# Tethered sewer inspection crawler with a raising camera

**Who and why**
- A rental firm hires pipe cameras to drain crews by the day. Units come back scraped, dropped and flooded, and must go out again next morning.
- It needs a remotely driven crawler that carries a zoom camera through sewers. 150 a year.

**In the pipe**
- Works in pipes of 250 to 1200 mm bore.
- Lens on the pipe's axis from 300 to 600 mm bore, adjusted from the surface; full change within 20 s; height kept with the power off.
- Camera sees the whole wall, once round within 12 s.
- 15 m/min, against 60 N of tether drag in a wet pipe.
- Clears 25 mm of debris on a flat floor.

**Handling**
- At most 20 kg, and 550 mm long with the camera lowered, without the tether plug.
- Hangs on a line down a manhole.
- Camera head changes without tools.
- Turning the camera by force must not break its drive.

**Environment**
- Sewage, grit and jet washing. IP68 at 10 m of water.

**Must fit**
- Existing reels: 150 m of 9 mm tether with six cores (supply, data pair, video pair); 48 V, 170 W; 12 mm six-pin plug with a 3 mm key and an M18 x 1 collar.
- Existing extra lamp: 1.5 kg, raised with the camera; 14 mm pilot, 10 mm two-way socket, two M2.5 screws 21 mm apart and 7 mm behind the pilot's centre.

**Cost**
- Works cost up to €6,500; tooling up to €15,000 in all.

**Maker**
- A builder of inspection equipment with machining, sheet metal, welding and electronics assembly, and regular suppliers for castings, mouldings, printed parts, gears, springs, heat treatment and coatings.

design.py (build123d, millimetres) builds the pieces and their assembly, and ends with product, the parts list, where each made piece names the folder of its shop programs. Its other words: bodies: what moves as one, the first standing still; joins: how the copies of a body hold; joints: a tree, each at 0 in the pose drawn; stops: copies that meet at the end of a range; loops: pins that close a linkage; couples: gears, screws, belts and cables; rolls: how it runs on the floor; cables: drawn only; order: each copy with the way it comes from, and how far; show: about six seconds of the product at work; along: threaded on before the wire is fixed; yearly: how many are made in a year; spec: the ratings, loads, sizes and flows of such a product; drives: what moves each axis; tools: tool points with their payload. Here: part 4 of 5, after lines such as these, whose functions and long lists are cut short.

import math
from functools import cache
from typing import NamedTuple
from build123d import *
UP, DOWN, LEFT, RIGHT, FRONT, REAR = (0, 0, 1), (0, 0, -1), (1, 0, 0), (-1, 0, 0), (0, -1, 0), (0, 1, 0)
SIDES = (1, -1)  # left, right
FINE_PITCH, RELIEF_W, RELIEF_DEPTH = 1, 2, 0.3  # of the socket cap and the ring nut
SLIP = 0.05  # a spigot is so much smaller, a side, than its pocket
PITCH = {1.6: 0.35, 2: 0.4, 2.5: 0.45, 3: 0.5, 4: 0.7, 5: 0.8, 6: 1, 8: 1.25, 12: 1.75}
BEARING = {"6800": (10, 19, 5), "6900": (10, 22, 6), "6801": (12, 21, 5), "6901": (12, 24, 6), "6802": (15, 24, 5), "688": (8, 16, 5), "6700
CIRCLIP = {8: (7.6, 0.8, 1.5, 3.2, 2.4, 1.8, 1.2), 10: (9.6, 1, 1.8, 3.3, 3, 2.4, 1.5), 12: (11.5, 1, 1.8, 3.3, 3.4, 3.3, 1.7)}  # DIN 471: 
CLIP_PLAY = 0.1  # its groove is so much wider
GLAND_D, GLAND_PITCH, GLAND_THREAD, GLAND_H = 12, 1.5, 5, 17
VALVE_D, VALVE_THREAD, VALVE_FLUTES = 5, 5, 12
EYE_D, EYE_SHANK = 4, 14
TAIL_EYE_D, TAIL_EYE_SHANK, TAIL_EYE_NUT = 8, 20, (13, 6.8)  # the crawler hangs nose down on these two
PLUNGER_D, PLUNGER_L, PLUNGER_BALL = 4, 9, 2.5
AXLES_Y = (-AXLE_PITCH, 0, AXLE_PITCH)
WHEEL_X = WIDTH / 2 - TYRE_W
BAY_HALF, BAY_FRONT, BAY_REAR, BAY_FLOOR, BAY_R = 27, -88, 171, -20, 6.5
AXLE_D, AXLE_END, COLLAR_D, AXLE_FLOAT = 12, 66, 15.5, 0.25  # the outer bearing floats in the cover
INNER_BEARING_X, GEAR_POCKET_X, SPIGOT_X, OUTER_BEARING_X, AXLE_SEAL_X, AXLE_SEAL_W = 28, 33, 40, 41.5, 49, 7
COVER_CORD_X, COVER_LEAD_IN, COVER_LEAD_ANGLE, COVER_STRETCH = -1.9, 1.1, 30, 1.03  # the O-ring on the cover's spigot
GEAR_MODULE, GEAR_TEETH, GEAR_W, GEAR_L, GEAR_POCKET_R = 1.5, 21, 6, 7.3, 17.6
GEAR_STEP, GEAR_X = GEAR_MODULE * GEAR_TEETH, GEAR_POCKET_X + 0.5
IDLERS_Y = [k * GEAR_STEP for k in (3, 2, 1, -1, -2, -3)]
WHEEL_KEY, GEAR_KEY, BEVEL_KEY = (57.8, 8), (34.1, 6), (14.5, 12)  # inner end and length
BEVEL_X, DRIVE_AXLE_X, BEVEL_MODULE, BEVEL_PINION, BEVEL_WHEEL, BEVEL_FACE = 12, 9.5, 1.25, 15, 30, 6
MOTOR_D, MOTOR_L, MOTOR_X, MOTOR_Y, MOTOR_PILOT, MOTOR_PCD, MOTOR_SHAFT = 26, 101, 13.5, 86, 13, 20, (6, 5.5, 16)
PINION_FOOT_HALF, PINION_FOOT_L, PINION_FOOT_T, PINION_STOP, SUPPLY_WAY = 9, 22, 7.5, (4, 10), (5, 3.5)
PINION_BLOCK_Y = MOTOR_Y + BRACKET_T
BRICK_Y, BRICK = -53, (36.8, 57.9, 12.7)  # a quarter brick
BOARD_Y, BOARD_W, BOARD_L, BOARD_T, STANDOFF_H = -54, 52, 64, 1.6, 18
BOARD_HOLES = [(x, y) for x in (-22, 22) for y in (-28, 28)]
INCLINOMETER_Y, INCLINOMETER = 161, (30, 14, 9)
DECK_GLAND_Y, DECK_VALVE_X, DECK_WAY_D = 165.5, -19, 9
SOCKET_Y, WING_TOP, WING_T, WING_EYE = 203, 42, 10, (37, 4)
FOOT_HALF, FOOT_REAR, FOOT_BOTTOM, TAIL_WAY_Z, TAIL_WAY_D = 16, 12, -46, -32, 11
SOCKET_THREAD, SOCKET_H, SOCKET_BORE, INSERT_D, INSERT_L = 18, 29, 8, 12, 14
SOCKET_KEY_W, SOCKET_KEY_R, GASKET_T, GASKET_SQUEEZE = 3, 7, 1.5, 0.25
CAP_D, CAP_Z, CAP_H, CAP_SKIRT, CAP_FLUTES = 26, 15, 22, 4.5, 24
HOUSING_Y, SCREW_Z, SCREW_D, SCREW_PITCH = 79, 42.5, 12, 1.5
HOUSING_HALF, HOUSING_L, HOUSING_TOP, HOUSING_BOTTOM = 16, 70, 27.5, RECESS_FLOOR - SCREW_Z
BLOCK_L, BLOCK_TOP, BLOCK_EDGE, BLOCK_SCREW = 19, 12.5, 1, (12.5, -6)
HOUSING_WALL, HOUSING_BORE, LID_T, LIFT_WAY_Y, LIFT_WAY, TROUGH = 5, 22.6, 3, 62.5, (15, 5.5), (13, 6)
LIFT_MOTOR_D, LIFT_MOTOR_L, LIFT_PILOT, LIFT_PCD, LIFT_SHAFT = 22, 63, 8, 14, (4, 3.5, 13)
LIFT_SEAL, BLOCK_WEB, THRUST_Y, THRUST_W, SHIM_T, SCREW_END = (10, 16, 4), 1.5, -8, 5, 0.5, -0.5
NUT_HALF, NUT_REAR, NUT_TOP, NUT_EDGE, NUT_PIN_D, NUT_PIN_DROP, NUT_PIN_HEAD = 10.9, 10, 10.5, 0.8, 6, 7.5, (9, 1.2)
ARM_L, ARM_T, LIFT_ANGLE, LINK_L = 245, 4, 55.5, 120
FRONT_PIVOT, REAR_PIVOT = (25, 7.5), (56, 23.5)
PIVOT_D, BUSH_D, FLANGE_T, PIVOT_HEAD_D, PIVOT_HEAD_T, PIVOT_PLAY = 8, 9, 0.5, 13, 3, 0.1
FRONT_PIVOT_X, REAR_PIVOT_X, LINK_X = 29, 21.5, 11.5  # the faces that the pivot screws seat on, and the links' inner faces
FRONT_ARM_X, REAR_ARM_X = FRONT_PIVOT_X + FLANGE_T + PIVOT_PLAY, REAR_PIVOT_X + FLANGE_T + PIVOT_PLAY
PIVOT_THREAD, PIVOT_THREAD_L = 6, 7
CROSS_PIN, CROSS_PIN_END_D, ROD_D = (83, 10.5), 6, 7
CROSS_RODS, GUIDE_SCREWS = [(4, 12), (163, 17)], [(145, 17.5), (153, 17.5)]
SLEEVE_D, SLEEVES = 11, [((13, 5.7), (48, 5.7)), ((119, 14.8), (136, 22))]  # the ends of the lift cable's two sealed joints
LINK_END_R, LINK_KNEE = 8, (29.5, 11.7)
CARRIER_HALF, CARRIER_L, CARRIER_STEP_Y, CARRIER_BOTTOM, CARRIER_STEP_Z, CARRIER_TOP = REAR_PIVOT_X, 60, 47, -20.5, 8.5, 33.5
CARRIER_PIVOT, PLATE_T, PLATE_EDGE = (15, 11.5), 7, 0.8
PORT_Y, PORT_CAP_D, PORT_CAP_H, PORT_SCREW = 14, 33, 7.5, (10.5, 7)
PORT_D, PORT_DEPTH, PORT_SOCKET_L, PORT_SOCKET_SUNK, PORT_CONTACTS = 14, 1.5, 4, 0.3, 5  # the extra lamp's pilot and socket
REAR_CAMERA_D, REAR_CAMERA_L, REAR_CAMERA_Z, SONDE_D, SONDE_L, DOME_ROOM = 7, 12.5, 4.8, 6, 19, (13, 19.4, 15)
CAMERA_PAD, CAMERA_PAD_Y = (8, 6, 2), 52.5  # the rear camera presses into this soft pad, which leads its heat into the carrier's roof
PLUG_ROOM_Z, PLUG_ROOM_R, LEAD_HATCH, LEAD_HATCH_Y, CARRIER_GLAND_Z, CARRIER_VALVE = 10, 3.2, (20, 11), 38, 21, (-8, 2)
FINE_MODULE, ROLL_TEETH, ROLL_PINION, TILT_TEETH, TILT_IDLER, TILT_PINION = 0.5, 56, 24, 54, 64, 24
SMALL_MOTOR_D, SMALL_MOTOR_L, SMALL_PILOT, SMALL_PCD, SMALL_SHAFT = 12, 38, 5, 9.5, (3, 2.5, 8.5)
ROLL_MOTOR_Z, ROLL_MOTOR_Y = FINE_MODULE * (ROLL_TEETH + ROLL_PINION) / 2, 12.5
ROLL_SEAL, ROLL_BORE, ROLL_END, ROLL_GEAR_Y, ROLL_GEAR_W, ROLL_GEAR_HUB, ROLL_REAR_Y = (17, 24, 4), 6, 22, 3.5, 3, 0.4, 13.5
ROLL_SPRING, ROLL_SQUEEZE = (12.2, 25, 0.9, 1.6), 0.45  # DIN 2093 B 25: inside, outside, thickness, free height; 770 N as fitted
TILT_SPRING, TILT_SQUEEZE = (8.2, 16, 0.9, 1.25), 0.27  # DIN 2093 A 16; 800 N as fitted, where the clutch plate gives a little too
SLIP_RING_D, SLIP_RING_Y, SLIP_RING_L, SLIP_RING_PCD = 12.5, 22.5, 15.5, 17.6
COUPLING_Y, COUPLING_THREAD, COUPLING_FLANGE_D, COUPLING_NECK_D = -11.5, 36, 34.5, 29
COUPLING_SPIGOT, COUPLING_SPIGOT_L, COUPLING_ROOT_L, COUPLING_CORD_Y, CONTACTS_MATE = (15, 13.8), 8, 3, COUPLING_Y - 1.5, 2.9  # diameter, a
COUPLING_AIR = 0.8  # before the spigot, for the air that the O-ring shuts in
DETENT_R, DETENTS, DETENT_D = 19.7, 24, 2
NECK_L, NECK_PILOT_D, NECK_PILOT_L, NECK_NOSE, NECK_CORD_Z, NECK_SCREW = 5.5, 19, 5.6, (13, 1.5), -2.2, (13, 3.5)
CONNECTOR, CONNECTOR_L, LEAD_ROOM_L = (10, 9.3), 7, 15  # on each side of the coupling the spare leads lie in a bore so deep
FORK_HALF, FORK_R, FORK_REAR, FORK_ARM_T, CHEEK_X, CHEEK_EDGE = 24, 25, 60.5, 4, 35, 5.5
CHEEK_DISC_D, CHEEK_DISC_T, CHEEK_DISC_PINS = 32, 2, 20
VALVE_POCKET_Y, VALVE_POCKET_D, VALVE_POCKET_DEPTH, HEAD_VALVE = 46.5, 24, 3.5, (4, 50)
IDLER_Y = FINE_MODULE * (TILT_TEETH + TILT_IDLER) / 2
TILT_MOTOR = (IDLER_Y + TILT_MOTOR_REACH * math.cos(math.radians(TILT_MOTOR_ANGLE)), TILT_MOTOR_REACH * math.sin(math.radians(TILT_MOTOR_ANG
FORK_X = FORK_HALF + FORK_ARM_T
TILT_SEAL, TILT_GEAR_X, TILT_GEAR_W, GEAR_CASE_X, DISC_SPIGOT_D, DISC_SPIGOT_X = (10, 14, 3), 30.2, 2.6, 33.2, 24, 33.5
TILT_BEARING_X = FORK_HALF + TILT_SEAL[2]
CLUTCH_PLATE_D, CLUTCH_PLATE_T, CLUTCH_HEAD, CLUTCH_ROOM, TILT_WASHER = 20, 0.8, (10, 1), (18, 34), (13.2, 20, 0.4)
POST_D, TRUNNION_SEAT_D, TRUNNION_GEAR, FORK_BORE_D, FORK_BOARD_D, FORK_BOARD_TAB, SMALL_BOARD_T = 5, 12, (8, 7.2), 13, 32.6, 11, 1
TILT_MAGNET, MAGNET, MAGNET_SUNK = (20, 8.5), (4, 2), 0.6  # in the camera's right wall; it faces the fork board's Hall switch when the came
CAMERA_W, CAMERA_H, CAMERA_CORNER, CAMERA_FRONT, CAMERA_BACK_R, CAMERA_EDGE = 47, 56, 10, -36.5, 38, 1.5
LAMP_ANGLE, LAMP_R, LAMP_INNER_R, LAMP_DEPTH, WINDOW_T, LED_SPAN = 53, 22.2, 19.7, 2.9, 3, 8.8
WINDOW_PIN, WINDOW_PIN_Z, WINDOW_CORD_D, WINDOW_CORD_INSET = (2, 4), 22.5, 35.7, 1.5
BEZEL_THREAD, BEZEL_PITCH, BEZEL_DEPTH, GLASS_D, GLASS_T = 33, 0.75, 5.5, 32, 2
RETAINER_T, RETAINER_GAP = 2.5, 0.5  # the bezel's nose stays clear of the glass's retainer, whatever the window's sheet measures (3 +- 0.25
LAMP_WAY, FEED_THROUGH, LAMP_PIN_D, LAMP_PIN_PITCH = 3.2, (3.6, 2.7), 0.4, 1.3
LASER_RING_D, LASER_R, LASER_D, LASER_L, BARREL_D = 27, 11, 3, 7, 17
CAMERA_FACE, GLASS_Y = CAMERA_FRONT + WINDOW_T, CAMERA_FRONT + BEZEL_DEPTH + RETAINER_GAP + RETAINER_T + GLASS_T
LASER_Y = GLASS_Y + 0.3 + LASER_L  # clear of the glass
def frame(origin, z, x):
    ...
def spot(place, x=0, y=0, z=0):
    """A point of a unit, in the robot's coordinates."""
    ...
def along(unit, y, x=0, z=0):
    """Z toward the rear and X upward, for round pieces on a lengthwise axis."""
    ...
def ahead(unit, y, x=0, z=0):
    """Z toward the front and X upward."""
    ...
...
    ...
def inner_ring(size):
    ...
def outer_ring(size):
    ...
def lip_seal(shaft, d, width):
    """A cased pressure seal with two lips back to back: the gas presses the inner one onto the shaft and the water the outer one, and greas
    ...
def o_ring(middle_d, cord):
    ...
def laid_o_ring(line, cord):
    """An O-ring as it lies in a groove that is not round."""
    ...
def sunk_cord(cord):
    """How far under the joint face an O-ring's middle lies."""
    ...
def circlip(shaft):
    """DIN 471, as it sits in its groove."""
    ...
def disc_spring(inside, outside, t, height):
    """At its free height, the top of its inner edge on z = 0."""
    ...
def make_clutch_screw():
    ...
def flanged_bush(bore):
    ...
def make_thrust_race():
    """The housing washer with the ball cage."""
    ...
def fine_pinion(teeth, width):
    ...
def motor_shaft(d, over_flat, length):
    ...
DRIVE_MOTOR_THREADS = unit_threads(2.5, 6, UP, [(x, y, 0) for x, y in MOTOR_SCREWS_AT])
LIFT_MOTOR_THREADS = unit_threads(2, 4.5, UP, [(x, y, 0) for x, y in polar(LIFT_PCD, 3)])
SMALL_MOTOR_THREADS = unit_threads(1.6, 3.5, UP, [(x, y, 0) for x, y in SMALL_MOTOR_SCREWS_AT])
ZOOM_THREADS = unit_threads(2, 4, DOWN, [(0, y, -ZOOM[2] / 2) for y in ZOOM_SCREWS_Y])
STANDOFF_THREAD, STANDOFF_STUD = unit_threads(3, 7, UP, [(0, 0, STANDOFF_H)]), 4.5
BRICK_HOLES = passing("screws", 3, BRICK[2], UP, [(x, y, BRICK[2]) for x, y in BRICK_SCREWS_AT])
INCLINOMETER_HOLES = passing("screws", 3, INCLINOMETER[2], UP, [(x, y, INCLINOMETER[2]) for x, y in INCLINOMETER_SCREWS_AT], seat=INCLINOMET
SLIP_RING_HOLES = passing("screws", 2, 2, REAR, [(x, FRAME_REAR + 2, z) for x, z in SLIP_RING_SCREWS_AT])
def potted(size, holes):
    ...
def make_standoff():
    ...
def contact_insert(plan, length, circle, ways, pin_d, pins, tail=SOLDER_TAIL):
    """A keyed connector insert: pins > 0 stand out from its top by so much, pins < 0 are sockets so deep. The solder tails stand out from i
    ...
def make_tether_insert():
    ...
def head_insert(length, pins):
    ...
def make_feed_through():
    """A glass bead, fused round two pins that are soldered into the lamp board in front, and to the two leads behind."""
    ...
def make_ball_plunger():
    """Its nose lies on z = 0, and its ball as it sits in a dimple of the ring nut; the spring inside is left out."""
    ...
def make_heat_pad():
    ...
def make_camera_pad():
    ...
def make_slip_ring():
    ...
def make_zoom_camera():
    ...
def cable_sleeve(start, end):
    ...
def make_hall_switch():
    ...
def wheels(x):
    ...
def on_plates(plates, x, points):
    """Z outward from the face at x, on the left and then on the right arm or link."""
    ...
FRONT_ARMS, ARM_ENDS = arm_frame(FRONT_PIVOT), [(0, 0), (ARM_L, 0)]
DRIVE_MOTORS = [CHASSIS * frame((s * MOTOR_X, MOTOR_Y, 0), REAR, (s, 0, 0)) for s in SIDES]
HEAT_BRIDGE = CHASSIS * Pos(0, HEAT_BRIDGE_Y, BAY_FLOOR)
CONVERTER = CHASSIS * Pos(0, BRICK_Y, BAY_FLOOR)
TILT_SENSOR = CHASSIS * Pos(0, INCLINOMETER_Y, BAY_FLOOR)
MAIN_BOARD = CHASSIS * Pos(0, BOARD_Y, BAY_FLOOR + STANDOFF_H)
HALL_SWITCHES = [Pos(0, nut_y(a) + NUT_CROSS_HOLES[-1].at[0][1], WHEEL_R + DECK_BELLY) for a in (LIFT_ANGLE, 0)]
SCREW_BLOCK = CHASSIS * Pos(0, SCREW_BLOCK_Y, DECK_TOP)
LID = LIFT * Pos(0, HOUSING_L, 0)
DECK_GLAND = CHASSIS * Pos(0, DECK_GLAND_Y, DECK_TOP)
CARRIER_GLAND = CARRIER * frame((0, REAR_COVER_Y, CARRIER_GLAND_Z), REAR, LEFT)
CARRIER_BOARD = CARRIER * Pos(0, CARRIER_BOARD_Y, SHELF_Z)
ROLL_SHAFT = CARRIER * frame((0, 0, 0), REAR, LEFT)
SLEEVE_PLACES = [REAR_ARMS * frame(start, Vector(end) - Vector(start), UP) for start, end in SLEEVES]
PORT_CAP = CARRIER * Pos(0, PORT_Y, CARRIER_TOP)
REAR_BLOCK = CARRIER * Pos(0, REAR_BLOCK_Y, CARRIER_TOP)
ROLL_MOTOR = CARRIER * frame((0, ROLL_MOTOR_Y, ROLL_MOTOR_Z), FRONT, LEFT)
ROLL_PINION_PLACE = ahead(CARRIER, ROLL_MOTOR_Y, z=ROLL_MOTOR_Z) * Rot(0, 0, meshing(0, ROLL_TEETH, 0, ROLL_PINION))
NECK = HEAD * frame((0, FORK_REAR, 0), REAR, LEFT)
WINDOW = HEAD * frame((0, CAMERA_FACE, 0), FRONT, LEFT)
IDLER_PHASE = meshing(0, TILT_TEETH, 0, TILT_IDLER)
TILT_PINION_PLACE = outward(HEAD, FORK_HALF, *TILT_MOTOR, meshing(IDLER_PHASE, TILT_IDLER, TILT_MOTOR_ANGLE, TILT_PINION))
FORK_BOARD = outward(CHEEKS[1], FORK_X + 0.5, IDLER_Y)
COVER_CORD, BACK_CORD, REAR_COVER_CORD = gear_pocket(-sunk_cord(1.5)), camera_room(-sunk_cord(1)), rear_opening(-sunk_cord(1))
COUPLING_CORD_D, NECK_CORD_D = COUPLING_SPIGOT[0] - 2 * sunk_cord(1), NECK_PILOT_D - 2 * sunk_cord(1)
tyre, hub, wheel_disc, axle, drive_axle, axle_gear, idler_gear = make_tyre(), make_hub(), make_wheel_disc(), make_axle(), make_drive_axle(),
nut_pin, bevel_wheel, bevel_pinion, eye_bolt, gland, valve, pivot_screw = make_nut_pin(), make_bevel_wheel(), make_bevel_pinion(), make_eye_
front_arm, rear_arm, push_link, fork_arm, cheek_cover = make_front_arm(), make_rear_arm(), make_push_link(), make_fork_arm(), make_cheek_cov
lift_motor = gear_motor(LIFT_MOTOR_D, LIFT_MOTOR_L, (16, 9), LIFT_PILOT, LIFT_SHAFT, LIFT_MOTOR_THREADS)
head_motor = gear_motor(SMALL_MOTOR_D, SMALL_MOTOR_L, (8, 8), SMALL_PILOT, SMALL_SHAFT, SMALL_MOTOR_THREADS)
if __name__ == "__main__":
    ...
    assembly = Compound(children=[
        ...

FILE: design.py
        *[p * motor_shaft(*MOTOR_SHAFT) for p in DRIVE_MOTORS],  # Drive motor shaft
        CHASSIS * make_motor_bracket(),  # Motor bracket-1
        *[p * cap_screw(2.5, 6) for p in seats(CHASSIS, MOTOR_BRACKET_HOLES[0])],  # Drive motor screw
        *[p * cap_screw(3, 20) for p in seats(CHASSIS, PINION_BLOCK_HOLES[0])],  # Motor bracket screw
        *[along(CHASSIS, PINION_BLOCK_Y - BRACKET_PIN[1] / 2 - 0.5, x, z) * dowel(*BRACKET_PIN) for x, z in BRACKET_PINS],  # Motor bracket pin
        CHASSIS * make_pinion_block(),  # Pinion block-1
        *[CHASSIS * Pos(x, y, BAY_FLOOR + PINION_FOOT_T) * cap_screw(3, 12) for x, y in PINION_FOOT_SCREWS_AT],  # Pinion block screw
        CHASSIS * Pos(*PINION_STOP_AT, BAY_FLOOR - 4.5) * dowel(*PINION_STOP),  # Pinion block stop-1
        *[along(CHASSIS, PINION_HEAD_Y, s * MOTOR_X) * inner_ring("6900") for s in SIDES],  # Pinion head bearing inner ring
        *[along(CHASSIS, PINION_HEAD_Y, s * MOTOR_X) * outer_ring("6900") for s in SIDES],  # Pinion head bearing outer ring
        *[along(CHASSIS, PINION_TAIL_Y, s * MOTOR_X) * inner_ring("6800") for s in SIDES],  # Pinion tail bearing inner ring
        *[along(CHASSIS, PINION_TAIL_Y, s * MOTOR_X) * outer_ring("6800") for s in SIDES],  # Pinion tail bearing outer ring
        *[ahead(CHASSIS, PINION_TAIL_Y, s * MOTOR_X) * circlip(10) for s in SIDES],  # Pinion circlip
        *[p * hub for p in wheels(WHEEL_X)],  # Hub
        *[p * tyre for p in wheels(WHEEL_X)],  # Tyre
        *[p * wheel_disc for p in wheels(WHEEL_X + HUB_NOSE)],  # Wheel disc
        *[p * cap_screw(5, 45) for wheel in wheels(WHEEL_X + HUB_NOSE) for p in seats(wheel, *WHEEL_DISC_HOLE)],  # Wheel screw
        CONVERTER * potted(BRICK, BRICK_HOLES),  # Converter-1
        *[p * cap_screw(3, 16) for p in seats(CONVERTER, BRICK_HOLES)],  # Converter screw
        TILT_SENSOR * potted(INCLINOMETER, INCLINOMETER_HOLES),  # Inclinometer-1
        *[p * cap_screw(3, 10) for p in seats(TILT_SENSOR, INCLINOMETER_HOLES)],  # Inclinometer screw
        HEAT_BRIDGE * make_heat_bridge(),  # Heat bridge-1
        *[p * cap_screw(3, 16) for p in seats(HEAT_BRIDGE, HEAT_BRIDGE_HOLES)],  # Heat bridge screw
        HEAT_BRIDGE * Pos(0, 0, HEAT_BRIDGE_H) * make_heat_pad(),  # Heat pad-1
        MAIN_BOARD * make_main_board(),  # Main board-1
        *[MAIN_BOARD * Pos(x, y, -STANDOFF_H) * make_standoff() for x, y in BOARD_HOLES],  # Standoff
        *[MAIN_BOARD * Pos(x, y, BOARD_T) * cap_screw(3, 6) for x, y in BOARD_HOLES],  # Main board screw
        *[p * make_hall_switch() for p in HALL_SWITCHES],  # Lift limit switch
        TAIL * make_tail_block(),  # Tail block-1
        along(TAIL, FOOT_FRONT + sunk_cord(1.5), z=TAIL_WAY_Z) * o_ring(TAIL_CORD_D, 1.5),  # Tail O-ring-1
        *[p * cap_screw(4, 30) for p in seats(TAIL, TAIL_HOLES[0])],  # Tail screw
        TAIL * make_socket_shell(),  # Socket shell-1
        TAIL * Pos(0, 0, -sunk_cord(1.5)) * o_ring(SOCKET_CORD_D, 1.5),  # Socket O-ring-1
        *[p * cap_screw(3, 10) for p in seats(TAIL, *SOCKET_HOLES)],  # Socket screw
        TAIL * Pos(0, 0, INSERT_Z) * make_tether_insert(),  # Tether socket insert-1
        TAIL * Pos(0, 0, CAP_Z) * make_socket_cap(),  # Socket cap-1
        TAIL * Pos(0, 0, SOCKET_H - GASKET_SQUEEZE) * tube(INSERT_D, SOCKET_THREAD, GASKET_T),  # Socket cap gasket-1
        *[TAIL * Pos(s * WING_EYE[0], WING_EYE[1], 0) * make_tail_eye() for s in SIDES],  # Tail eye bolt
        *[CHASSIS * frame(p, REAR, LEFT) * eye_bolt for p in DECK_EYE_HOLES[0].at],  # Eye bolt
        *[TAIL * Pos(s * WING_EYE[0], WING_EYE[1], -WING_T - TAIL_EYE_NUT[1]) * make_eye_nut() for s in SIDES],  # Eye bolt nut
        *[p * gland for p in (DECK_GLAND, CARRIER_GLAND)],  # Cable gland
        *[p * valve for p in (DECK_GLAND * Pos(DECK_VALVE_X, 0, 0), HEAD * Pos(*HEAD_VALVE, FORK_R - VALVE_POCKET_DEPTH), along(CARRIER, CARRIER_STEP_Y, *CARRIER_VALVE))],  # Gas valve
        LIFT * make_lift_housing(),  # Lift housing-1
        LIFT * Pos(0, 0, HOUSING_BOTTOM + sunk_cord(1)) * laid_o_ring(housing_cord(), 1),  # Lift housing O-ring-1
        *[p * cap_screw(3, 8) for p in seats(CHASSIS, DECK_HOLES[1])],  # Lift housing screw
        *[p * cap_screw(3, 6) for p in seats(LIFT, HOUSING_TOP_HOLES)],  # Housing top screw
        LID * make_lift_lid(),  # Lift lid-1
        along(LID, sunk_cord(1)) * o_ring(LID_CORD_D, 1),  # Lift lid O-ring-1
        *[p * cap_screw(2.5, 8) for p in seats(LID, *LID_HOLES)],  # Lift lid screw
        ahead(LIFT, HOUSING_WALL) * lift_motor,  # Lift motor-1
        ahead(LIFT, HOUSING_WALL) * motor_shaft(*LIFT_SHAFT),  # Lift motor shaft-1
        *[p * cap_screw(2, 6) for p in seats(LIFT, HOUSING_HOLES[0])],  # Lift motor screw
        LIFT * make_bearing_block(),  # Bearing block-1
        along(LIFT, -sunk_cord(1)) * o_ring(BLOCK_CORD_D, 1),  # Bearing block O-ring-1
        *[p * cap_screw(3, 25) for p in seats(LIFT, BLOCK_HOLES[0])],  # Bearing block screw
        along(LIFT, -BLOCK_L) * lip_seal(*LIFT_SEAL),  # Lead screw seal-1
        along(LIFT, THRUST_Y) * make_thrust_race(),  # Thrust bearing race-1
        along(LIFT, THRUST_Y + 3.5) * tube(8, 15.8, THRUST_W - 3.5),  # Thrust bearing washer-1
        along(LIFT, THRUST_Y + THRUST_W) * tube(8, 10.5, SHIM_T),  # Shim ring-1
        along(LIFT, RADIAL_Y) * inner_ring("688"),  # Lead screw bearing inner ring-1
        along(LIFT, RADIAL_Y) * outer_ring("688"),  # Lead screw bearing outer ring-1
        along(LIFT, SCREW_CLIP_Y) * circlip(8),  # Lead screw circlip-1
        along(LIFT, 0) * make_lead_screw(),  # Lead screw-1
        along(LIFT, THREAD_END) * make_stop_ring(),  # Stop ring-1
        SCREW_BLOCK * make_screw_block(),  # Screw block-1
        *[p * button_screw(3, 8) for p in seats(SCREW_BLOCK, SCREW_BLOCK_HOLES[0])],  # Screw block screw
        NUT * make_lift_nut(),  # Lift nut-1
        *[p * nut_pin for p in on_plates(LINKS, NUT_HALF, [(0, 0)])],  # Nut pin
        NUT * Pos(NUT_CROSS_HOLES[-1].at[0]) * Pos(0, 0, 0.2) * dowel(*MAGNET),  # Limit magnet-1
        LIFT * make_pivot_bracket_left(),  # Left pivot bracket-1
        LIFT * make_pivot_bracket_right(),  # Right pivot bracket-1
        *[p * cap_screw(3, 14) for s in SIDES for p in seats(LIFT, pivot_bracket_holes(s)[0])],  # Long bracket screw
        *[p * cap_screw(3, 6) for s in SIDES for p in seats(LIFT, pivot_bracket_holes(s)[1])],  # Short bracket screw
        *[LINKS * Pos(0, 0, z) * push_link for z in (LINK_X, -LINK_X - ARM_T)],  # Push link
        *[p * flanged_bush(NUT_PIN_D) for p in on_plates(LINKS, LINK_X - FLANGE_T, [(0, 0)])],  # Nut pin bush
        *[p * flanged_bush(PIVOT_D) for p in on_plates(LINKS, LINK_X - FLANGE_T, [(LINK_L, 0)])],  # Cross pin bush
        LINKS * Pos(*LINK_KNEE) * make_link_spacer(),  # Link spacer-1
        *[p * button_screw(4, 10) for p in on_plates(LINKS, LINK_X + ARM_T, [LINK_KNEE])],  # Link screw
        *[REAR_ARMS * Pos(0, 0, z) * rear_arm for z in (-REAR_ARM_X - ARM_T, REAR_ARM_X)],  # Rear arm
        *[FRONT_ARMS * Pos(0, 0, z) * front_arm for z in (-FRONT_ARM_X - ARM_T, FRONT_ARM_X)],  # Front arm
        *[p * flanged_bush(PIVOT_D) for p in on_plates(REAR_ARMS, REAR_ARM_X - FLANGE_T, ARM_ENDS)],  # Rear arm bush
        *[p * flanged_bush(PIVOT_D) for p in on_plates(FRONT_ARMS, FRONT_ARM_X - FLANGE_T, ARM_ENDS)],  # Front arm bush
        *[p * pivot_screw for p in on_plates(REAR_ARMS, REAR_PIVOT_X, ARM_ENDS)],  # Pivot screw
        *[p * pivot_screw for p in on_plates(FRONT_ARMS, FRONT_PIVOT_X, ARM_ENDS)],  # Pivot screw
        REAR_ARMS * Pos(*CROSS_PIN) * make_cross_pin(),  # Cross pin-1
        *[REAR_ARMS * Pos(*p) * make_cross_rod() for p in CROSS_RODS],  # Cross rod
        *[p * button_screw(4, 6) for p in on_plates(REAR_ARMS, REAR_ARM_X + ARM_T, [CROSS_PIN])],  # Cross pin screw
        *[p * button_screw(4, 10) for p in on_plates(REAR_ARMS, REAR_ARM_X + ARM_T, CROSS_RODS)],  # Cross rod screw

        GUIDE * make_cable_guide(),  # Cable guide-1
        *[p * button_screw(3, 10) for p in on_plates(REAR_ARMS, REAR_ARM_X + ARM_T, GUIDE_SCREWS)],  # Cable guide screw
        SLEEVE_PLACES[0] * cable_sleeve(*SLEEVES[0]),  # Lower cable sleeve-1
        SLEEVE_PLACES[1] * cable_sleeve(*SLEEVES[1]),  # Upper cable sleeve-1
        CARRIER * make_carrier(),  # Carrier-1
        CARRIER * make_front_plate(),  # Front plate-1
        CARRIER * across(sunk_cord(1)).location * laid_o_ring(front_cord(), 1),  # Front plate O-ring-1
        *[p * cap_screw(2.5, 10) for p in seats(CARRIER, FRONT_PLATE_HOLES[0])],  # Front plate screw
        CARRIER * make_rear_cover(),  # Rear cover-1
        CARRIER * across(REAR_COVER_CORD_Y).location * laid_o_ring(REAR_COVER_CORD, 1),  # Rear cover O-ring-1
        *[p * cap_screw(2.5, 8) for p in seats(CARRIER, REAR_COVER_HOLES[0])],  # Rear cover screw
        CARRIER * Pos(0, PORT_Y, PORT_FLOOR) * contact_insert(flatted(*CONNECTOR), PORT_SOCKET_L, PORT_CONTACTS, 2, 1.2, 1 - PORT_SOCKET_L),  # Lamp socket insert-1
        PORT_CAP * make_port_cap(),  # Port cap-1
        PORT_CAP * Pos(0, 0, -sunk_cord(1)) * o_ring(PORT_CORD_D, 1),  # Port cap O-ring-1
        *[p * cap_screw(2.5, 10) for p in seats(PORT_CAP, *PORT_CAP_HOLES)],  # Port cap screw
        REAR_BLOCK * make_rear_block(),  # Rear camera block-1
        REAR_BLOCK * Pos(0, 0, -sunk_cord(1)) * laid_o_ring(rear_block_cord(), 1),  # Rear camera O-ring-1
        *[p * cap_screw(2.5, 10) for p in seats(REAR_BLOCK, REAR_BLOCK_HOLES[0])],  # Rear camera screw
        ahead(REAR_BLOCK, DOME_L / 2, z=REAR_CAMERA_Z) * tube(0, REAR_CAMERA_D, REAR_CAMERA_L),  # Rear camera-1
        CARRIER * Pos(0, CAMERA_PAD_Y, CARRIER_TOP) * make_camera_pad(),  # Carrier heat pad-1
        along(REAR_BLOCK, -SONDE_L / 2, z=SONDE_Z) * tube(0, SONDE_D, SONDE_L),  # Sonde coil-1
        CARRIER * make_roll_frame(),  # Roll frame-1
        *[p * cap_screw(3, 14) for p in seats(CARRIER, ROLL_FRAME_HOLES[0])],  # Roll frame screw
        *[p * head_motor for p in (ROLL_MOTOR, outward(HEAD, FORK_HALF, *TILT_MOTOR))],  # Head motor
        *[p * motor_shaft(*SMALL_SHAFT) for p in (ROLL_PINION_PLACE, TILT_PINION_PLACE)],  # Head motor shaft
        *[p * cap_screw(1.6, 5) for p in seats(CARRIER, ROLL_FRAME_HOLES[1]) + seats(HEAD, FORK_ARM_HOLES[0])],  # Head motor screw
        ROLL_PINION_PLACE * Pos(0, 0, ROLL_MOTOR_Y - ROLL_GEAR_Y - ROLL_GEAR_W) * fine_pinion(ROLL_PINION, ROLL_GEAR_W),  # Roll pinion-1
        ROLL_SHAFT * make_roll_shaft(),  # Roll shaft-1
        along(CARRIER, ROLL_GEAR_Y) * make_roll_gear(),  # Roll gear-1
        along(CARRIER, ROLL_SPACER_Y) * disc_spring(*ROLL_SPRING),  # Roll clutch spring-1
        along(CARRIER, ROLL_SPACER_Y) * make_roll_spacer(),  # Roll spacer-1
        along(CARRIER, ROLL_BEARING_Y) * inner_ring("6802"),  # Roll bearing inner ring-1
        along(CARRIER, ROLL_BEARING_Y) * outer_ring("6802"),  # Roll bearing outer ring-1
        along(CARRIER, ROLL_REAR_Y) * inner_ring("6901"),  # Rear roll bearing inner ring-1
        along(CARRIER, ROLL_REAR_Y) * outer_ring("6901"),  # Rear roll bearing outer ring-1
        along(CARRIER, -PLATE_T) * lip_seal(*ROLL_SEAL),  # Roll seal-1
        along(CARRIER, ROLL_CLIP_Y) * circlip(12),  # Roll circlip-1
        CARRIER * make_slip_ring(),  # Slip ring stator-1
        along(CARRIER, SLIP_RING_Y - 7) * tube(0, ROLL_BORE - SLIP, 17),  # Slip ring rotor-1
        *[p * cap_screw(2, 6) for p in seats(CARRIER, SLIP_RING_HOLES)],  # Slip ring screw
        CARRIER_BOARD * make_carrier_board(),  # Carrier board-1
        *[CARRIER_BOARD * Pos(x, y, SMALL_BOARD_T) * cap_screw(2, 5) for x, y in CARRIER_BOARD_HOLES],  # Carrier board screw
        along(CARRIER, 0) * make_ring_nut(),  # Ring nut-1
        NECK * Pos(0, 0, NECK_END) * head_insert(NECK_FLOOR - NECK_END, COUPLING_AIR + CONTACTS_MATE),  # Head plug insert-1
        ROLL_SHAFT * Pos(0, 0, CONNECTOR_Y + CONNECTOR_L) * Rot(180, 0, 0) * head_insert(CONNECTOR_L, -CONTACTS_MATE - 0.6),  # Head socket insert-1
        NECK * make_head_neck(),  # Head neck-1
        along(CARRIER, COUPLING_CORD_Y) * o_ring(COUPLING_CORD_D, 1),  # Coupling O-ring-1
        NECK * Pos(0, 0, NECK_CORD_Z) * o_ring(NECK_CORD_D, 1),  # Neck O-ring-1
        *[p * cap_screw(2.5, 8) for p in seats(NECK, NECK_HOLES[0])],  # Neck screw
        HEAD * make_fork_base(),  # Fork base-1
        along(HEAD, FORK_REAR, DETENT_R) * make_ball_plunger(),  # Ball plunger-1
        *[p * fork_arm for p in CHEEKS],  # Fork arm
        *[outward(p, FORK_HALF - sunk_cord(1), *TILT_MOTOR) * o_ring(FORK_CORD_D, 1) for p in CHEEKS],  # Fork O-ring
        *[p * cheek_cover for p in CHEEKS],  # Cheek cover
        *[outward(p, FORK_X + sunk_cord(1)) * laid_o_ring(gear_case(CHEEK_CORD), 1) for p in CHEEKS],  # Cheek O-ring
        *[p * cap_screw(2, 6) for cheek in CHEEKS for p in seats(cheek, CHEEK_HOLES["nose"])],  # Cheek nose screw
        *[p * cap_screw(2, 8) for cheek in CHEEKS for p in seats(cheek, CHEEK_HOLES["middle"])],  # Cheek middle screw
        *[p * cap_screw(2, 12) for cheek in CHEEKS for p in seats(cheek, CHEEK_HOLES["edge"])],  # Cheek edge screw
        *[p * cap_screw(2, 14) for cheek in CHEEKS for p in seats(cheek, CHEEK_HOLES["rear"])],  # Cheek rear screw
        *[outward(p, CHEEK_X, IDLER_Y) * make_cheek_disc() for p in CHEEKS],  # Cheek disc
        *[outward(p, CHEEK_X - sunk_cord(1), IDLER_Y) * o_ring(DISC_CORD_D, 1) for p in CHEEKS],  # Cheek disc O-ring
        *[outward(p, CHEEK_X + CHEEK_DISC_T, IDLER_Y) * countersunk_screw(3, 8) for p in CHEEKS],  # Cheek disc screw
        *[outward(p, FORK_HALF, IDLER_Y) * make_idler_post() for p in CHEEKS],  # Idler post
        outward(HEAD, TILT_GEAR_X, IDLER_Y, 0, IDLER_PHASE) * make_tilt_idler(),  # Tilt idler-1
        TILT_PINION_PLACE * Pos(0, 0, TILT_GEAR_X - FORK_HALF) * fine_pinion(TILT_PINION, TILT_GEAR_W),  # Tilt pinion-1
        outward(HEAD, TILT_GEAR_X) * make_tilt_gear(),  # Tilt gear-1
        outward(HEAD, TILT_GEAR_X) * make_clutch_plate(),  # Clutch plate-1
        outward(HEAD, TRUNNION_END) * disc_spring(*TILT_SPRING),  # Tilt clutch spring-1
        outward(HEAD, TRUNNION_END) * make_clutch_screw(),  # Clutch screw-1
        FORK_BOARD * make_fork_board(),  # Fork board-1
        FORK_BOARD * Pos(0, 0, -0.5) * tube(5.2, 8, 0.5),  # Fork board washer-1
        FORK_BOARD * Pos(0, 0, SMALL_BOARD_T) * tube(5.2, 7, 4),  # Fork board spacer-1
        outward(CHEEKS[0], 0) * make_drive_trunnion(),  # Drive trunnion-1
        outward(CHEEKS[1], 0) * make_cable_trunnion(),  # Cable trunnion-1
        outward(CHEEKS[1], TRUNNION_FOOT) * tube(TRUNNION_BORE - 1, TRUNNION_BORE + 0.05, 10),  # Trunnion cable bush-1
        outward(CHEEKS[1], FORK_HALF, *TILT_MOTOR) * tube(SMALL_PILOT - 0.6, SMALL_PILOT + 0.1, FORK_ARM_T),  # Fork cable bush-1
        *[outward(p, FORK_HALF) * lip_seal(*TILT_SEAL) for p in CHEEKS],  # Tilt seal
        *[outward(p, CAMERA_W / 2) * tube(*TILT_WASHER) for p in CHEEKS],  # Tilt washer
        outward(HEAD, MAGNET_SUNK - CAMERA_W / 2, *TILT_MAGNET) * dowel(*MAGNET),  # Tilt magnet-1
        *[outward(p, TILT_BEARING_X) * inner_ring("6700") for p in CHEEKS],  # Tilt bearing inner ring
        *[outward(p, TILT_BEARING_X) * outer_ring("6700") for p in CHEEKS],  # Tilt bearing outer ring
        HEAD * make_camera_housing(),  # Camera housing-1
        HEAD * make_camera_back(),  # Camera back-1
        HEAD * across(BACK_CORD_Y).location * laid_o_ring(BACK_CORD, 1),  # Camera back O-ring-1
        *[p * cap_screw(2, 6) for p in seats(HEAD, BACK_HOLES[0])],  # Camera back screw
        HEAD * make_camera_tray(),  # Camera tray-1
        *[p * pan_screw(2, 5) for p in seats(HEAD, TRAY_HOLES[0])],  # Tray screw
        HEAD * make_zoom_camera(),  # Zoom camera-1
        *[p * cap_screw(2, 4) for p in seats(HEAD, TRAY_HOLES[1])],  # Zoom camera screw
        ahead(HEAD, LASER_Y) * make_laser_ring(),  # Laser ring-1
        *[ahead(HEAD, LASER_Y, s * LASER_R) * tube(0, LASER_D, LASER_L) for s in SIDES],  # Laser module
        ahead(HEAD, GLASS_Y) * tube(0, GLASS_D, GLASS_T),  # Lens window-1
        ahead(HEAD, GLASS_Y + sunk_cord(1)) * o_ring(GLASS_CORD_D, 1),  # Lens window O-ring-1
        ahead(HEAD, GLASS_Y - GLASS_T) * make_lens_retainer(),  # Lens retainer-1
        ahead(HEAD, CAMERA_FRONT + BEZEL_DEPTH) * make_bezel(),  # Bezel-1
        *[p * Pos(0, 0, -LAMP_DEPTH) * make_lamp_board() for p in LAMPS],  # Lamp board
        *[p * Pos(0, 0, SMALL_BOARD_T - LAMP_DEPTH) * pan_screw(1.6, 4) for p in LAMPS],  # Lamp board screw
        *[p * Pos(LAMP_WAY, 0, -LAMP_DEPTH - FEED_THROUGH_DEPTH) * make_feed_through() for p in LAMPS],  # Lamp feed-through
        WINDOW * make_lamp_window(),  # Lamp window-1
        WINDOW * Pos(0, 0, -sunk_cord(1)) * o_ring(WINDOW_CORD_D, 1),  # Inner window O-ring-1
        WINDOW * Pos(0, 0, -sunk_cord(1)) * laid_o_ring(window_cord(), 1),  # Outer window O-ring-1
        *[WINDOW * Pos(0, s * WINDOW_PIN_Z, -WINDOW_PIN_DEPTH - 0.1) * dowel(*WINDOW_PIN) for s in SIDES],  # Window pin
    ])


# Product

ALLOY, STAINLESS, SHAFTING, SHEET, BRASS, ACETAL = "aluminium 6061-T6", "stainless steel 303", "stainless steel 420", "stainless steel 304", "brass C360", "acetal (POM)"
# Every aluminium piece is anodised, O-ring grooves too, with its threads and bearing seats masked; stainless screws go into it with a jointing compound.
# Every shaft that leaves a gas room is induction-hardened to 50 HRC under its seal, and plunge-ground there to Ra 0.3.
LOOK = {ALLOY: "anodised aluminium", STAINLESS: "stainless steel", SHAFTING: "stainless steel", SHEET: "stainless steel", BRASS: "brass", ACETAL: "black plastic", "steel C45": "blackened steel",
        "spring steel": "steel", "aluminium 5052-H32": "anodised aluminium", "PVC": "black plastic", "acrylic": "clear", "rubber NR": "black rubber", "FR4": "green plastic"}
MADE = {
    ALLOY: ["Body", "Left side cover", "Right side cover", "Deck", "Motor bracket", "Pinion block", "Heat bridge", "Tail block", "Lift housing", "Lift lid", "Bearing block", "Left pivot bracket", "Right pivot bracket",
            "Carrier", "Front plate", "Rear cover", "Roll frame", "Fork base", "Fork arm", "Cheek cover", "Camera housing", "Camera back", "Laser ring", "Lens retainer"],
    STAINLESS: ["Hub", "Wheel disc", "Socket shell", "Link spacer", "Cross pin", "Cross rod", "Roll spacer", "Head neck", "Cheek disc", "Idler post", "Bezel"],
    SHAFTING: ["Drive axle", "Axle", "Lead screw", "Roll shaft", "Drive trunnion", "Cable trunnion"],
    SHEET: ["Left lifting lug", "Right lifting lug", "Push link", "Rear arm", "Front arm"],
    "spring steel": ["Clutch plate"],
    BRASS: ["Screw block", "Lift nut", "Nut pin", "Pivot screw", "Roll gear", "Ring nut", "Tilt idler", "Tilt gear"],
    ACETAL: ["Socket cap", "Stop ring", "Cable guide", "Port cap"],
    "PVC": ["Rear camera block"],
    "steel C45": ["Axle gear", "Idler gear"],
    "aluminium 5052-H32": ["Camera tray"],
    "acrylic": ["Lamp window"],
    "rubber NR": ["Tyre"],
    "FR4": ["Main board", "Carrier board", "Fork board", "Lamp board"],
}
STANDARD = {
    "ISO4762 M1.6x5": ["Head motor screw"], "ISO7045 M1.6x4": ["Lamp board screw"], "ISO7045 M2x5": ["Tray screw"],
    "ISO4762 M2x4": ["Zoom camera screw"], "ISO4762 M2x5": ["Carrier board screw"], "ISO4762 M2x6": ["Lift motor screw", "Slip ring screw", "Cheek nose screw", "Camera back screw"],
    "ISO4762 M2x8": ["Cheek middle screw"], "ISO4762 M2x12": ["Cheek edge screw"], "ISO4762 M2x14": ["Cheek rear screw"],
    "ISO4762 M2.5x6": ["Drive motor screw"], "ISO4762 M2.5x8": ["Lift lid screw", "Rear cover screw", "Neck screw"], "ISO4762 M2.5x10": ["Front plate screw", "Port cap screw", "Rear camera screw"],
    "ISO4762 M3x6": ["Main board screw", "Housing top screw", "Short bracket screw"], "ISO4762 M3x8": ["Lift housing screw"], "ISO4762 M3x10": ["Side cover screw", "Inclinometer screw", "Socket screw"],
    "ISO4762 M3x12": ["Deck screw", "Pinion block screw"], "ISO4762 M3x14": ["Long bracket screw", "Roll frame screw"], "ISO4762 M3x16": ["Converter screw", "Heat bridge screw"],
    "ISO4762 M3x20": ["Motor bracket screw"], "ISO4762 M3x25": ["Bearing block screw"], "ISO4762 M4x30": ["Tail screw"], "ISO4762 M5x45": ["Wheel screw"],
    "ISO4762 M5x4": ["Lug peg"],  # an M5 x 8 that is cut off flush with the lug
    "ISO10642 M4x10": ["Lug screw"],
    "ISO7380 M3x8": ["Screw block screw"], "ISO7380 M3x10": ["Cable guide screw"], "ISO7380 M4x6": ["Cross pin screw"], "ISO7380 M4x10": ["Link screw", "Cross rod screw"],
    "ISO4032 M8": ["Eye bolt nut"], "ISO2338 2x4": ["Window pin"], "ISO2338 3x8": ["Motor bracket pin"], "ISO2338 4x10": ["Pinion block stop"], "MAGNET 4x2": ["Limit magnet", "Tilt magnet"],
    **{f"BEARING {size}": [f"{name} bearing {ring} ring" for name in names for ring in ("inner", "outer")] for size, names in
       {6801: ["Inner axle"], 6901: ["Outer axle", "Rear roll"], 6900: ["Pinion head"], 6800: ["Pinion tail"], 688: ["Lead screw"], 6802: ["Roll"]}.items()},
}
ROUND_SEALS = {"Tail": (TAIL_CORD_D, 1.5), "Socket": (SOCKET_CORD_D, 1.5), "Lift lid": (LID_CORD_D, 1), "Bearing block": (BLOCK_CORD_D, 1), "Port cap": (PORT_CORD_D, 1),
               "Fork": (FORK_CORD_D, 1), "Cheek disc": (DISC_CORD_D, 1), "Lens window": (GLASS_CORD_D, 1), "Inner window": (WINDOW_CORD_D, 1)}
LAID_SEALS = {"Side cover": (COVER_CORD, 1.5), "Deck": (deck_cord(), 1.5), "Lift housing": (housing_cord(), 1), "Front plate": (front_cord(), 1),
              "Rear camera": (rear_block_cord(), 1), "Cheek": (gear_case(CHEEK_CORD), 1), "Camera back": (BACK_CORD, 1), "Rear cover": (REAR_COVER_CORD, 1),
              "Coupling": (disc(COUPLING_CORD_D), 1), "Neck": (disc(NECK_CORD_D), 1)}
STRETCH = dict.fromkeys(("Side cover", "Camera back", "Rear cover", "Coupling", "Neck"), COVER_STRETCH)  # a ring round a spigot is bought short, so that it stays in its groove


def laid_size(line, cord, stretch=1):
    return f"O-ring {line.face().outer_wire().length / math.pi / stretch - cord:.0f} x {cord}"


def xyz(point):
    return [round(c, 3) for c in point]


def thread(male, d, pitch, start, end):
    """A thread on the piece's Z axis."""
    return {"male": male, "d": d, "pitch": pitch, "from": [0, 0, start], "to": [0, 0, end]}


def threads_of(*groups, d=None):
    return [{"male": False, "d": h.d, "pitch": h.pitch, "from": xyz(p), "to": xyz(Vector(p) - Vector(h.out) * h.thread)} for h in groups if h.pitch and d in (None, h.d) for p in h.at]


def unit(name, finish, material, grams, threads=None):
    return {"bought": name, "finish": finish, "material": material, "grams": grams, **({"threads": threads} if threads else {})}


def copies(name, *numbers):
    return [f"{name}-{k}" for k in numbers]


def first(name, count):
    return copies(name, *range(1, count + 1))


def one(*names):
    return [f"{name}-1" for name in names]


def rings(name, *numbers):
    return copies(f"{name} bearing inner ring", *numbers) + copies(f"{name} bearing outer ring", *numbers)


DRIVE_MOTOR = "planetary gear motor 26 mm, 24 V 60 W, 83:1, 120 rpm, 3.5 N m, with encoder"
LIFT_MOTOR = "planetary gear motor 22 mm, 24 V 35 W, 44:1, 250 rpm, 1 N m, with encoder"
HEAD_MOTOR = "planetary gear motor 12 mm, 12 V 2 W, 18 rpm, 0.25 N m, with encoder"
SLIP_RING, THRUST, TILT_BEARING = "capsule slip ring 12.5 mm, 8 ways, 2 A", "thrust ball bearing F8-16M, 8 x 16 x 5", "ball bearing 6700, 10 x 15 x 3"
pieces = {name: {"folder": name.lower().replace(" ", "_"), "material": material, "finish": LOOK[material]} for material, names in MADE.items() for name in names}
pieces |= {name: {"bought": size, "finish": "stainless steel"} for size, names in STANDARD.items() for name in names}
pieces |= {f"{name} O-ring": {"bought": f"ORING {d - cord:g}x{cord}"} for name, (d, cord) in ROUND_SEALS.items()}
pieces |= {f"{name} O-ring": {"bought": f"{laid_size(*seal, STRETCH.get(name, 1))}, NBR 70", "finish": "black rubber", "material": "rubber NBR"} for name, seal in LAID_SEALS.items()}
pieces |= {
    "Drive motor": unit(DRIVE_MOTOR, "steel", "steel", 300, threads_of(DRIVE_MOTOR_THREADS)),
    "Drive motor shaft": unit(DRIVE_MOTOR, "steel", "steel", 5),
    "Lift motor": unit(LIFT_MOTOR, "steel", "steel", 135, threads_of(LIFT_MOTOR_THREADS)),
    "Lift motor shaft": unit(LIFT_MOTOR, "steel", "steel", 2),
    "Head motor": unit(HEAD_MOTOR, "steel", "steel", 20, threads_of(SMALL_MOTOR_THREADS)),
    "Head motor shaft": unit(HEAD_MOTOR, "steel", "steel", 1),
    "Bevel wheel": unit("bevel gear, module 1.25, 30 teeth, bore 12 with keyway, hardened steel", "blackened steel", "steel", 47),
    "Bevel pinion": unit("bevel pinion shaft, module 1.25, 15 teeth, shank 10 with circlip groove and D-bore 6, hardened steel", "blackened steel", "steel", 17),
    **{f"{name} pinion": unit(f"spur pinion, module 0.5, {teeth} teeth, D-bore 3", "steel", "steel", 2) for name, teeth in (("Roll", ROLL_PINION), ("Tilt", TILT_PINION))},
    **{f"{name} key": unit(f"square-ended parallel key DIN6885 B 4 x 4 x {length}, stainless", "stainless steel", "stainless steel", length / 8)
       for name, (_, length) in (("Gear", GEAR_KEY), ("Wheel", WHEEL_KEY), ("Bevel", BEVEL_KEY))},
    **{f"{name} seal": unit("rotary pressure seal {} x {} x {}, 5 bar both ways, two PTFE lips back to back in an NBR-covered case, packed with waterproof grease".format(*size), "black rubber", "rubber NBR", grams)
       for name, size, grams in (("Axle", (AXLE_D, BEARING["6901"][1], AXLE_SEAL_W), 4), ("Lead screw", LIFT_SEAL, 1.5), ("Roll", ROLL_SEAL, 2), ("Tilt", TILT_SEAL, 0.5))},
    "Outer window O-ring": {"bought": f"{laid_size(window_cord(), 1)}, soft silicone 40 Shore", "finish": "clear", "material": "silicone"},
    "Socket cap gasket": unit("flat gasket 12 x 18 x 1.5, NBR", "black rubber", "rubber NBR", 0.3),
    "Lamp feed-through": unit("hermetic glass-to-metal feed-through 3.6 x 2.7, two solid pins 0.4 at 1.3, 1 A", "clear", "glass", 0.15),
    "Ball plunger": unit("ball plunger M4 x 9, slot, stainless, 4 to 9 N", "stainless steel", "stainless steel", 0.7, [thread(True, PLUNGER_D, PITCH[PLUNGER_D], 0, -PLUNGER_L)]),
    "Heat pad": unit("thermal pad 36 x 12 x 1, 5 W/mK, self-adhesive, insulating", "grey rubber", "silicone", 1.3),
    "Carrier heat pad": unit("soft thermal pad 8 x 6 x 2, 5 W/mK, self-adhesive, insulating", "grey rubber", "silicone", 0.3),
    "Idler bearing": unit("drawn cup needle bearing HK0606, 6 x 10 x 6", "steel", "steel", 1.5),
    "Idler pin": unit("hardened dowel pin 6 m6 x 16, steel, ISO 8734", "steel", "steel", 3.5),
    "Roll clutch spring": unit("disc spring DIN 2093 B, 25 x 12.2 x 0.9, 862 N", "blackened steel", "spring steel", 2.6),
    "Tilt clutch spring": unit("disc spring DIN 2093 A, 16 x 8.2 x 0.9, 1010 N", "blackened steel", "spring steel", 1.05),
    "Clutch screw": unit("wafer-head screw M4 x 6, head 10 x 1, steel 10.9", "blackened steel", "steel", 1, [thread(True, 4, PITCH[4], 0, -6)]),
    "Tilt washer": unit("PTFE thrust washer 13.2 x 20 x 0.4", "white plastic", "PTFE", 0.15),
    "Nut pin bush": unit("flanged plain bush 6 x 7 x 4.5, flange 11 x 0.5, polymer", "dark grey plastic", "acetal (POM)", 0.2),
    **{f"{name} bush": unit("flanged plain bush 8 x 9 x 4.5, flange 13 x 0.5, polymer", "dark grey plastic", "acetal (POM)", 0.3) for name in ("Cross pin", "Rear arm", "Front arm")},

    **{f"{name} circlip": unit(f"shaft circlip DIN 471 {d} x {CIRCLIP[d][1]}, groove {CIRCLIP[d][0]} x {CIRCLIP[d][1] + CLIP_PLAY:g}", "blackened steel", "spring steel", grams)
       for name, d, grams in (("Bevel", 12, 0.5), ("Pinion", 10, 0.35), ("Lead screw", 8, 0.2), ("Roll", 12, 0.5))},
    "Thrust bearing race": unit(THRUST, "steel", "steel", 2.6),
    "Thrust bearing washer": unit(THRUST, "steel", "steel", 1.4),
    "Tilt bearing inner ring": unit(TILT_BEARING, "steel", "steel", 0.5),
    "Tilt bearing outer ring": unit(TILT_BEARING, "steel", "steel", 0.9),
    "Shim ring": unit("shim ring 8 x 10.5 x 0.5", "steel", "steel", 0.1),
    "Eye bolt": unit("eye bolt M4 x 14, stainless", "stainless steel", "stainless steel", 3.5, [thread(True, EYE_D, PITCH[EYE_D], 0, -EYE_SHANK)]),
    "Tail eye bolt": unit("lifting eye bolt M8 x 20, collar 20, ring 36 x 8, stainless", "stainless steel", "stainless steel", 51, [thread(True, TAIL_EYE_D, PITCH[TAIL_EYE_D], 0, -TAIL_EYE_SHANK)]),
    "Cheek disc screw": unit("self-sealing countersunk screw M3 x 8, O-ring under its head, stainless", "stainless steel", "stainless steel", 0.5, [thread(True, 3, PITCH[3], -2, -8)]),
    "Cable gland": unit("short gland M12 x 1.5 for a 5 mm cable, with sealing ring, nickel-plated, IP68", "chrome", "brass", 12, [thread(True, GLAND_D, GLAND_PITCH, 0, -GLAND_THREAD)]),
    "Gas valve": unit("gas filling valve M5 with cap and sealing ring", "chrome", "brass", 3, [thread(True, VALVE_D, PITCH[VALVE_D], 0, -VALVE_THREAD)]),
    "Standoff": unit("hexagon standoff M3 x 18, male and female", "brass", "brass", 3, [thread(True, 3, PITCH[3], 0, -STANDOFF_STUD), *threads_of(STANDOFF_THREAD)]),
    "Converter": unit("DC converter, quarter brick, 18 to 75 V in, 24 V 240 W out, short-circuit proof", "black plastic", "aluminium", 70),
    "Inclinometer": unit("inclinometer module, two axes, 3.3 V, I2C", "black plastic", "aluminium", 9),
    "Lift limit switch": unit("Hall switch module 3.3 V", "black plastic", "PA6", 0.3),
    "Tether socket insert": unit("connector insert, 6 pins, 7 A, with key rib and face seal", "black plastic", "PBT-GF30", 3),
    "Head plug insert": unit("connector insert with flat, 8 pins, 2 A, sealed", "black plastic", "PBT-GF30", 0.7),
    "Head socket insert": unit("connector insert with flat, 8 sockets, 2 A, sealed", "black plastic", "PBT-GF30", 1),
    "Lamp socket insert": unit("connector insert with flat, 2 sockets, 2 A, sealed", "black plastic", "PBT-GF30", 0.6),
    "Slip ring stator": unit(SLIP_RING, "black plastic", "ABS", 7),
    "Slip ring rotor": unit(SLIP_RING, "black plastic", "ABS", 2),
    "Zoom camera": unit("zoom camera block, 10x, 470 lines, 12 V 2 W", "black plastic", "ABS", 75, threads_of(ZOOM_THREADS)),
    "Laser module": unit("laser diode module 3 mm, 650 nm, 1 mW, 3.3 V 15 mA", "brass", "brass", 0.3),
    "Lens window": unit("sapphire glass window 32 x 2", "clear", "glass", 6),
    "Rear camera": unit("miniature camera 7 mm, sealed, with its lamps, 12 V 0.6 W", "black plastic", "stainless steel", 2),
    "Sonde coil": unit("sonde coil on a ferrite rod, 1.06 mH, tuned to 33 kHz, 0.5 W", "copper", "ferrite", 3),
    "Trunnion cable bush": unit("PTFE cable bush 5 x 6 x 10", "white plastic", "PTFE", 0.2),
    "Fork cable bush": unit("PTFE cable bush 4.4 x 5 x 4", "white plastic", "PTFE", 0.05),
    "Fork board washer": unit("nylon washer 5.2 x 8 x 0.5", "white plastic", "PA6", 0.02),
    "Fork board spacer": unit("nylon spacer sleeve 5.2 x 7 x 4", "white plastic", "PA6", 0.1),
    "Lower cable sleeve": unit("sealing sleeve for a 5 mm cable, 35 long", "#1c2a78 plastic", "rubber", 2.5),
    "Upper cable sleeve": unit("sealing sleeve for a 5 mm cable, 18 long", "#1c2a78 plastic", "rubber", 1.2),
}
for name, planned in {
    "Pivot screw": [thread(True, PIVOT_THREAD, PITCH[PIVOT_THREAD], -PIVOT_RELIEF, -PIVOT_THREAD_L)],
    "Left pivot bracket": threads_of(*pivot_bracket_holes(1)),
    "Right pivot bracket": threads_of(*pivot_bracket_holes(-1)),
    "Carrier": threads_of(*CARRIER_HOLES),
    "Rear cover": threads_of(*REAR_COVER_HOLES),
    "Lead screw": [thread(True, SCREW_D, SCREW_PITCH, THREAD_START, THREAD_END)],
    "Lift nut": threads_of(*NUT_THREAD),
    "Bezel": [thread(True, BEZEL_THREAD, BEZEL_PITCH, 0, BEZEL_RELIEF_Z)],
    "Lens retainer": [thread(True, BEZEL_THREAD, BEZEL_PITCH, 0, RETAINER_T)],
    "Camera housing": threads_of(*CAMERA_HOLES),
    "Fork base": threads_of(*FORK_BASE_HOLES, d=PLUNGER_D),
    "Head neck": [thread(True, COUPLING_THREAD, FINE_PITCH, 0, NECK_L)],
    "Ring nut": [thread(False, COUPLING_THREAD, FINE_PITCH, RING_NUT_FRONT, COUPLING_Y)],
    "Socket shell": [thread(True, SOCKET_THREAD, FINE_PITCH, SOCKET_THREAD_Z, SOCKET_H)],
    "Socket cap": [thread(False, SOCKET_THREAD, FINE_PITCH, 0, CAP_FLOOR - RELIEF_W)],
}.items():
    pieces[name]["threads"] = planned
for name, finish in {"Lamp board": "black plastic", "Laser ring": "black anodised aluminium", "Lens retainer": "black anodised aluminium", "Cable guide": "light grey plastic"}.items():
    pieces[name]["finish"] = finish
for name in ("Bevel circlip", "Pinion circlip", "Lead screw circlip", "Roll circlip", "Roll clutch spring", "Tilt clutch spring"):
    pieces[name]["flexible"] = True


# What moves as one

def wheel_parts(k):
    return [f"{name}-{k}" for name in ("Hub", "Tyre", "Wheel disc", "Wheel screw")]


def axle_parts(k):
    return [f"{name}-{k}" for name in ("Axle gear", "Gear key", "Wheel key", "Inner axle bearing inner ring", "Outer axle bearing inner ring")]


AXLE_COPIES = ["Drive axle-1", "Axle-1", "Axle-2", "Drive axle-2", "Axle-3", "Axle-4"]
bodies, joints, couples = {"chassis": ["Body-1"]}, [], []


def hinge(name, on, moves, place, axis=LEFT, **more):
    joints.append({"name": name, "type": "hinge", "on": on, "moves": moves, "at": xyz(place), "axis": list(axis), **more})


for n, (side, s) in enumerate(zip(("left", "right"), SIDES)):
    bodies[f"{side} rear axle"] = [AXLE_COPIES[3 * n], *axle_parts(3 * n + 1), *wheel_parts(2 * n + 1), *[f"Bevel {name}-{n + 1}" for name in ("wheel", "key", "circlip")]]
    bodies[f"{side} middle axle"] = [AXLE_COPIES[3 * n + 1], *axle_parts(3 * n + 2)]
    bodies[f"{side} front axle"] = [AXLE_COPIES[3 * n + 2], *axle_parts(3 * n + 3), *wheel_parts(2 * n + 2)]
    bodies[f"{side} motor shaft"] = [f"{name}-{n + 1}" for name in ("Drive motor shaft", "Bevel pinion", "Pinion circlip", "Pinion head bearing inner ring", "Pinion tail bearing inner ring")]
    train = [(y, f"{side} {name}", f"{side} {body} axle", f"Axle gear-{3 * n + k + 1}") for k, (y, name, body) in
             enumerate(zip(AXLES_Y[::-1], ("drive", "middle wheel", "front wheel"), ("rear", "middle", "front")))]
    for k, y in enumerate(IDLERS_Y, 1):
        bodies[f"{side} idler {k}"] = [f"Idler gear-{6 * n + k}", f"Idler bearing-{6 * n + k}"]
        train.append((y, f"{side} idler {k}", f"{side} idler {k}", f"Idler gear-{6 * n + k}"))
    train.sort(reverse=True)
    for y, name, body, gear in train:
        hinge(name, "chassis", body, spot(CHASSIS, s * (GEAR_X + GEAR_W / 2), y))
    couples += [{"follows": b[1], "drive": a[1], "ratio": -1, "between": [b[3], a[3]]} for a, b in zip(train, train[1:])]
    hinge(f"{side} motor", "chassis", f"{side} motor shaft", DRIVE_MOTORS[n].position, REAR)
    couples.append({"follows": f"{side} motor", "drive": f"{side} drive", "ratio": s * BEVEL_WHEEL / BEVEL_PINION, "between": [f"Bevel pinion-{n + 1}", f"Bevel wheel-{n + 1}"]})

bodies |= {
    "lead screw": one("Lead screw", "Lift motor shaft", "Thrust bearing washer", "Shim ring", "Lead screw bearing inner ring", "Lead screw circlip"),
    "nut": one("Lift nut", "Limit magnet") + first("Nut pin", 2),
    "push links": one("Link spacer") + [c for name in ("Push link", "Nut pin bush", "Cross pin bush", "Link screw") for c in first(name, 2)],
    "rear arms": one("Cross pin", "Cable guide", "Lower cable sleeve", "Upper cable sleeve") + [c for name in ("Rear arm", "Cross rod", "Cross pin screw") for c in first(name, 2)]
    + [c for name in ("Rear arm bush", "Cross rod screw", "Cable guide screw") for c in first(name, 4)],
    "left front arm": ["Front arm-1", *copies("Front arm bush", 1, 2)],
    "right front arm": ["Front arm-2", *copies("Front arm bush", 3, 4)],
    "carrier": one("Carrier", "Front plate", "Front plate O-ring", "Port cap", "Port cap O-ring", "Lamp socket insert", "Rear camera block", "Rear camera O-ring", "Rear camera", "Sonde coil", "Roll frame",
                   "Head motor", "Roll seal", "Roll bearing outer ring", "Rear roll bearing outer ring", "Slip ring stator", "Carrier board", "Rear cover", "Rear cover O-ring", "Carrier heat pad")
    + copies("Pivot screw", 2, 4, 6, 8) + ["Cable gland-2", "Gas valve-3"] + first("Front plate screw", 4) + first("Rear cover screw", 4) + first("Rear camera screw", 4) + first("Slip ring screw", 3)
    + [c for name in ("Port cap screw", "Roll frame screw", "Head motor screw", "Carrier board screw") for c in first(name, 2)],
    "pan motor shaft": one("Head motor shaft", "Roll pinion"),
    "fork": one("Fork base", "Roll shaft", "Roll gear", "Roll clutch spring", "Roll spacer", "Roll bearing inner ring", "Rear roll bearing inner ring", "Roll circlip", "Slip ring rotor", "Ring nut",
                "Head plug insert", "Head socket insert", "Head neck", "Coupling O-ring", "Neck O-ring", "Ball plunger", "Fork board", "Fork board washer", "Fork board spacer", "Fork cable bush")
    + ["Head motor-2", "Gas valve-2"] + copies("Head motor screw", 3, 4) + first("Neck screw", 4)
    + [c for name in ("Fork arm", "Fork O-ring", "Cheek cover", "Cheek O-ring", "Cheek rear screw", "Cheek disc", "Cheek disc O-ring", "Cheek disc screw", "Idler post", "Tilt seal",
                      "Tilt bearing outer ring") for c in first(name, 2)] + first("Cheek nose screw", 4) + first("Cheek middle screw", 4) + first("Cheek edge screw", 8),
    "tilt motor shaft": ["Head motor shaft-2", "Tilt pinion-1"],
    "tilt idler": ["Tilt idler-1"],
    "camera": one("Camera housing", "Camera back", "Camera back O-ring", "Camera tray", "Zoom camera", "Laser ring", "Lens window", "Lens window O-ring", "Lens retainer", "Bezel", "Lamp window", "Inner window O-ring",
                  "Outer window O-ring", "Tilt gear", "Clutch plate", "Tilt clutch spring", "Clutch screw", "Tilt magnet", "Drive trunnion", "Cable trunnion", "Trunnion cable bush")
    + [c for name in ("Tilt washer", "Tilt bearing inner ring", "Tray screw", "Zoom camera screw", "Laser module", "Window pin") for c in first(name, 2)]
    + [c for name in ("Camera back screw", "Lamp board", "Lamp board screw", "Lamp feed-through") for c in first(name, 4)],
}
joints.append({"name": "lift", "type": "slide", "on": "chassis", "moves": "nut", "at": xyz(NUT.position), "axis": list(REAR), "range": [-round(NUT_TRAVEL, 1), 0]})
hinge("lead screw", "chassis", "lead screw", LIFT.position, REAR)
hinge("push links", "nut", "push links", NUT_PIN)
hinge("rear arms", "chassis", "rear arms", REAR_ARMS.position)
for side, s in zip(("left", "right"), SIDES):
    hinge(f"{side} front arm", "chassis", f"{side} front arm", spot(LIFT, s * (FRONT_ARM_X + ARM_T / 2), *FRONT_PIVOT))
hinge("carrier", "rear arms", "carrier", spot(REAR_ARMS, ARM_L))
hinge("head pan", "carrier", "fork", CARRIER.position, REAR)
hinge("pan motor", "carrier", "pan motor shaft", ROLL_MOTOR.position, REAR)
hinge("head tilt", "fork", "camera", HEAD.position, range=[-90, 90])
hinge("tilt idler", "fork", "tilt idler", spot(HEAD, TILT_GEAR_X, IDLER_Y))
hinge("tilt motor", "fork", "tilt motor shaft", TILT_PINION_PLACE.position)
couples += [
    {"follows": "lead screw", "drive": "lift", "ratio": -360 / SCREW_PITCH, "between": ["Lead screw-1", "Lift nut-1"]},
    {"follows": "pan motor", "drive": "head pan", "ratio": -ROLL_TEETH / ROLL_PINION, "between": ["Roll pinion-1", "Roll gear-1"]},
    {"follows": "tilt idler", "drive": "head tilt", "ratio": -TILT_TEETH / TILT_IDLER, "between": ["Tilt idler-1", "Tilt gear-1"]},
    {"follows": "tilt motor", "drive": "tilt idler", "ratio": -TILT_IDLER / TILT_PINION, "between": ["Tilt pinion-1", "Tilt idler-1"]},
]
loops = [{"between": ["push links", "rear arms"], "at": xyz(spot(REAR_ARMS, *CROSS_PIN)), "axis": list(LEFT)},
         *[{"between": [f"{side} front arm", "carrier"], "at": xyz(spot(CARRIER, s * (FRONT_ARM_X + ARM_T / 2), *CARRIER_PIVOT)), "axis": list(LEFT)} for side, s in zip(("left", "right"), SIDES)]]


def joined(how, parts, hosts):
    return [[part, hosts[k * len(hosts) // len(parts)], how] for k, part in enumerate(parts)]


SIDE_COVERS = one("Left side cover", "Right side cover")
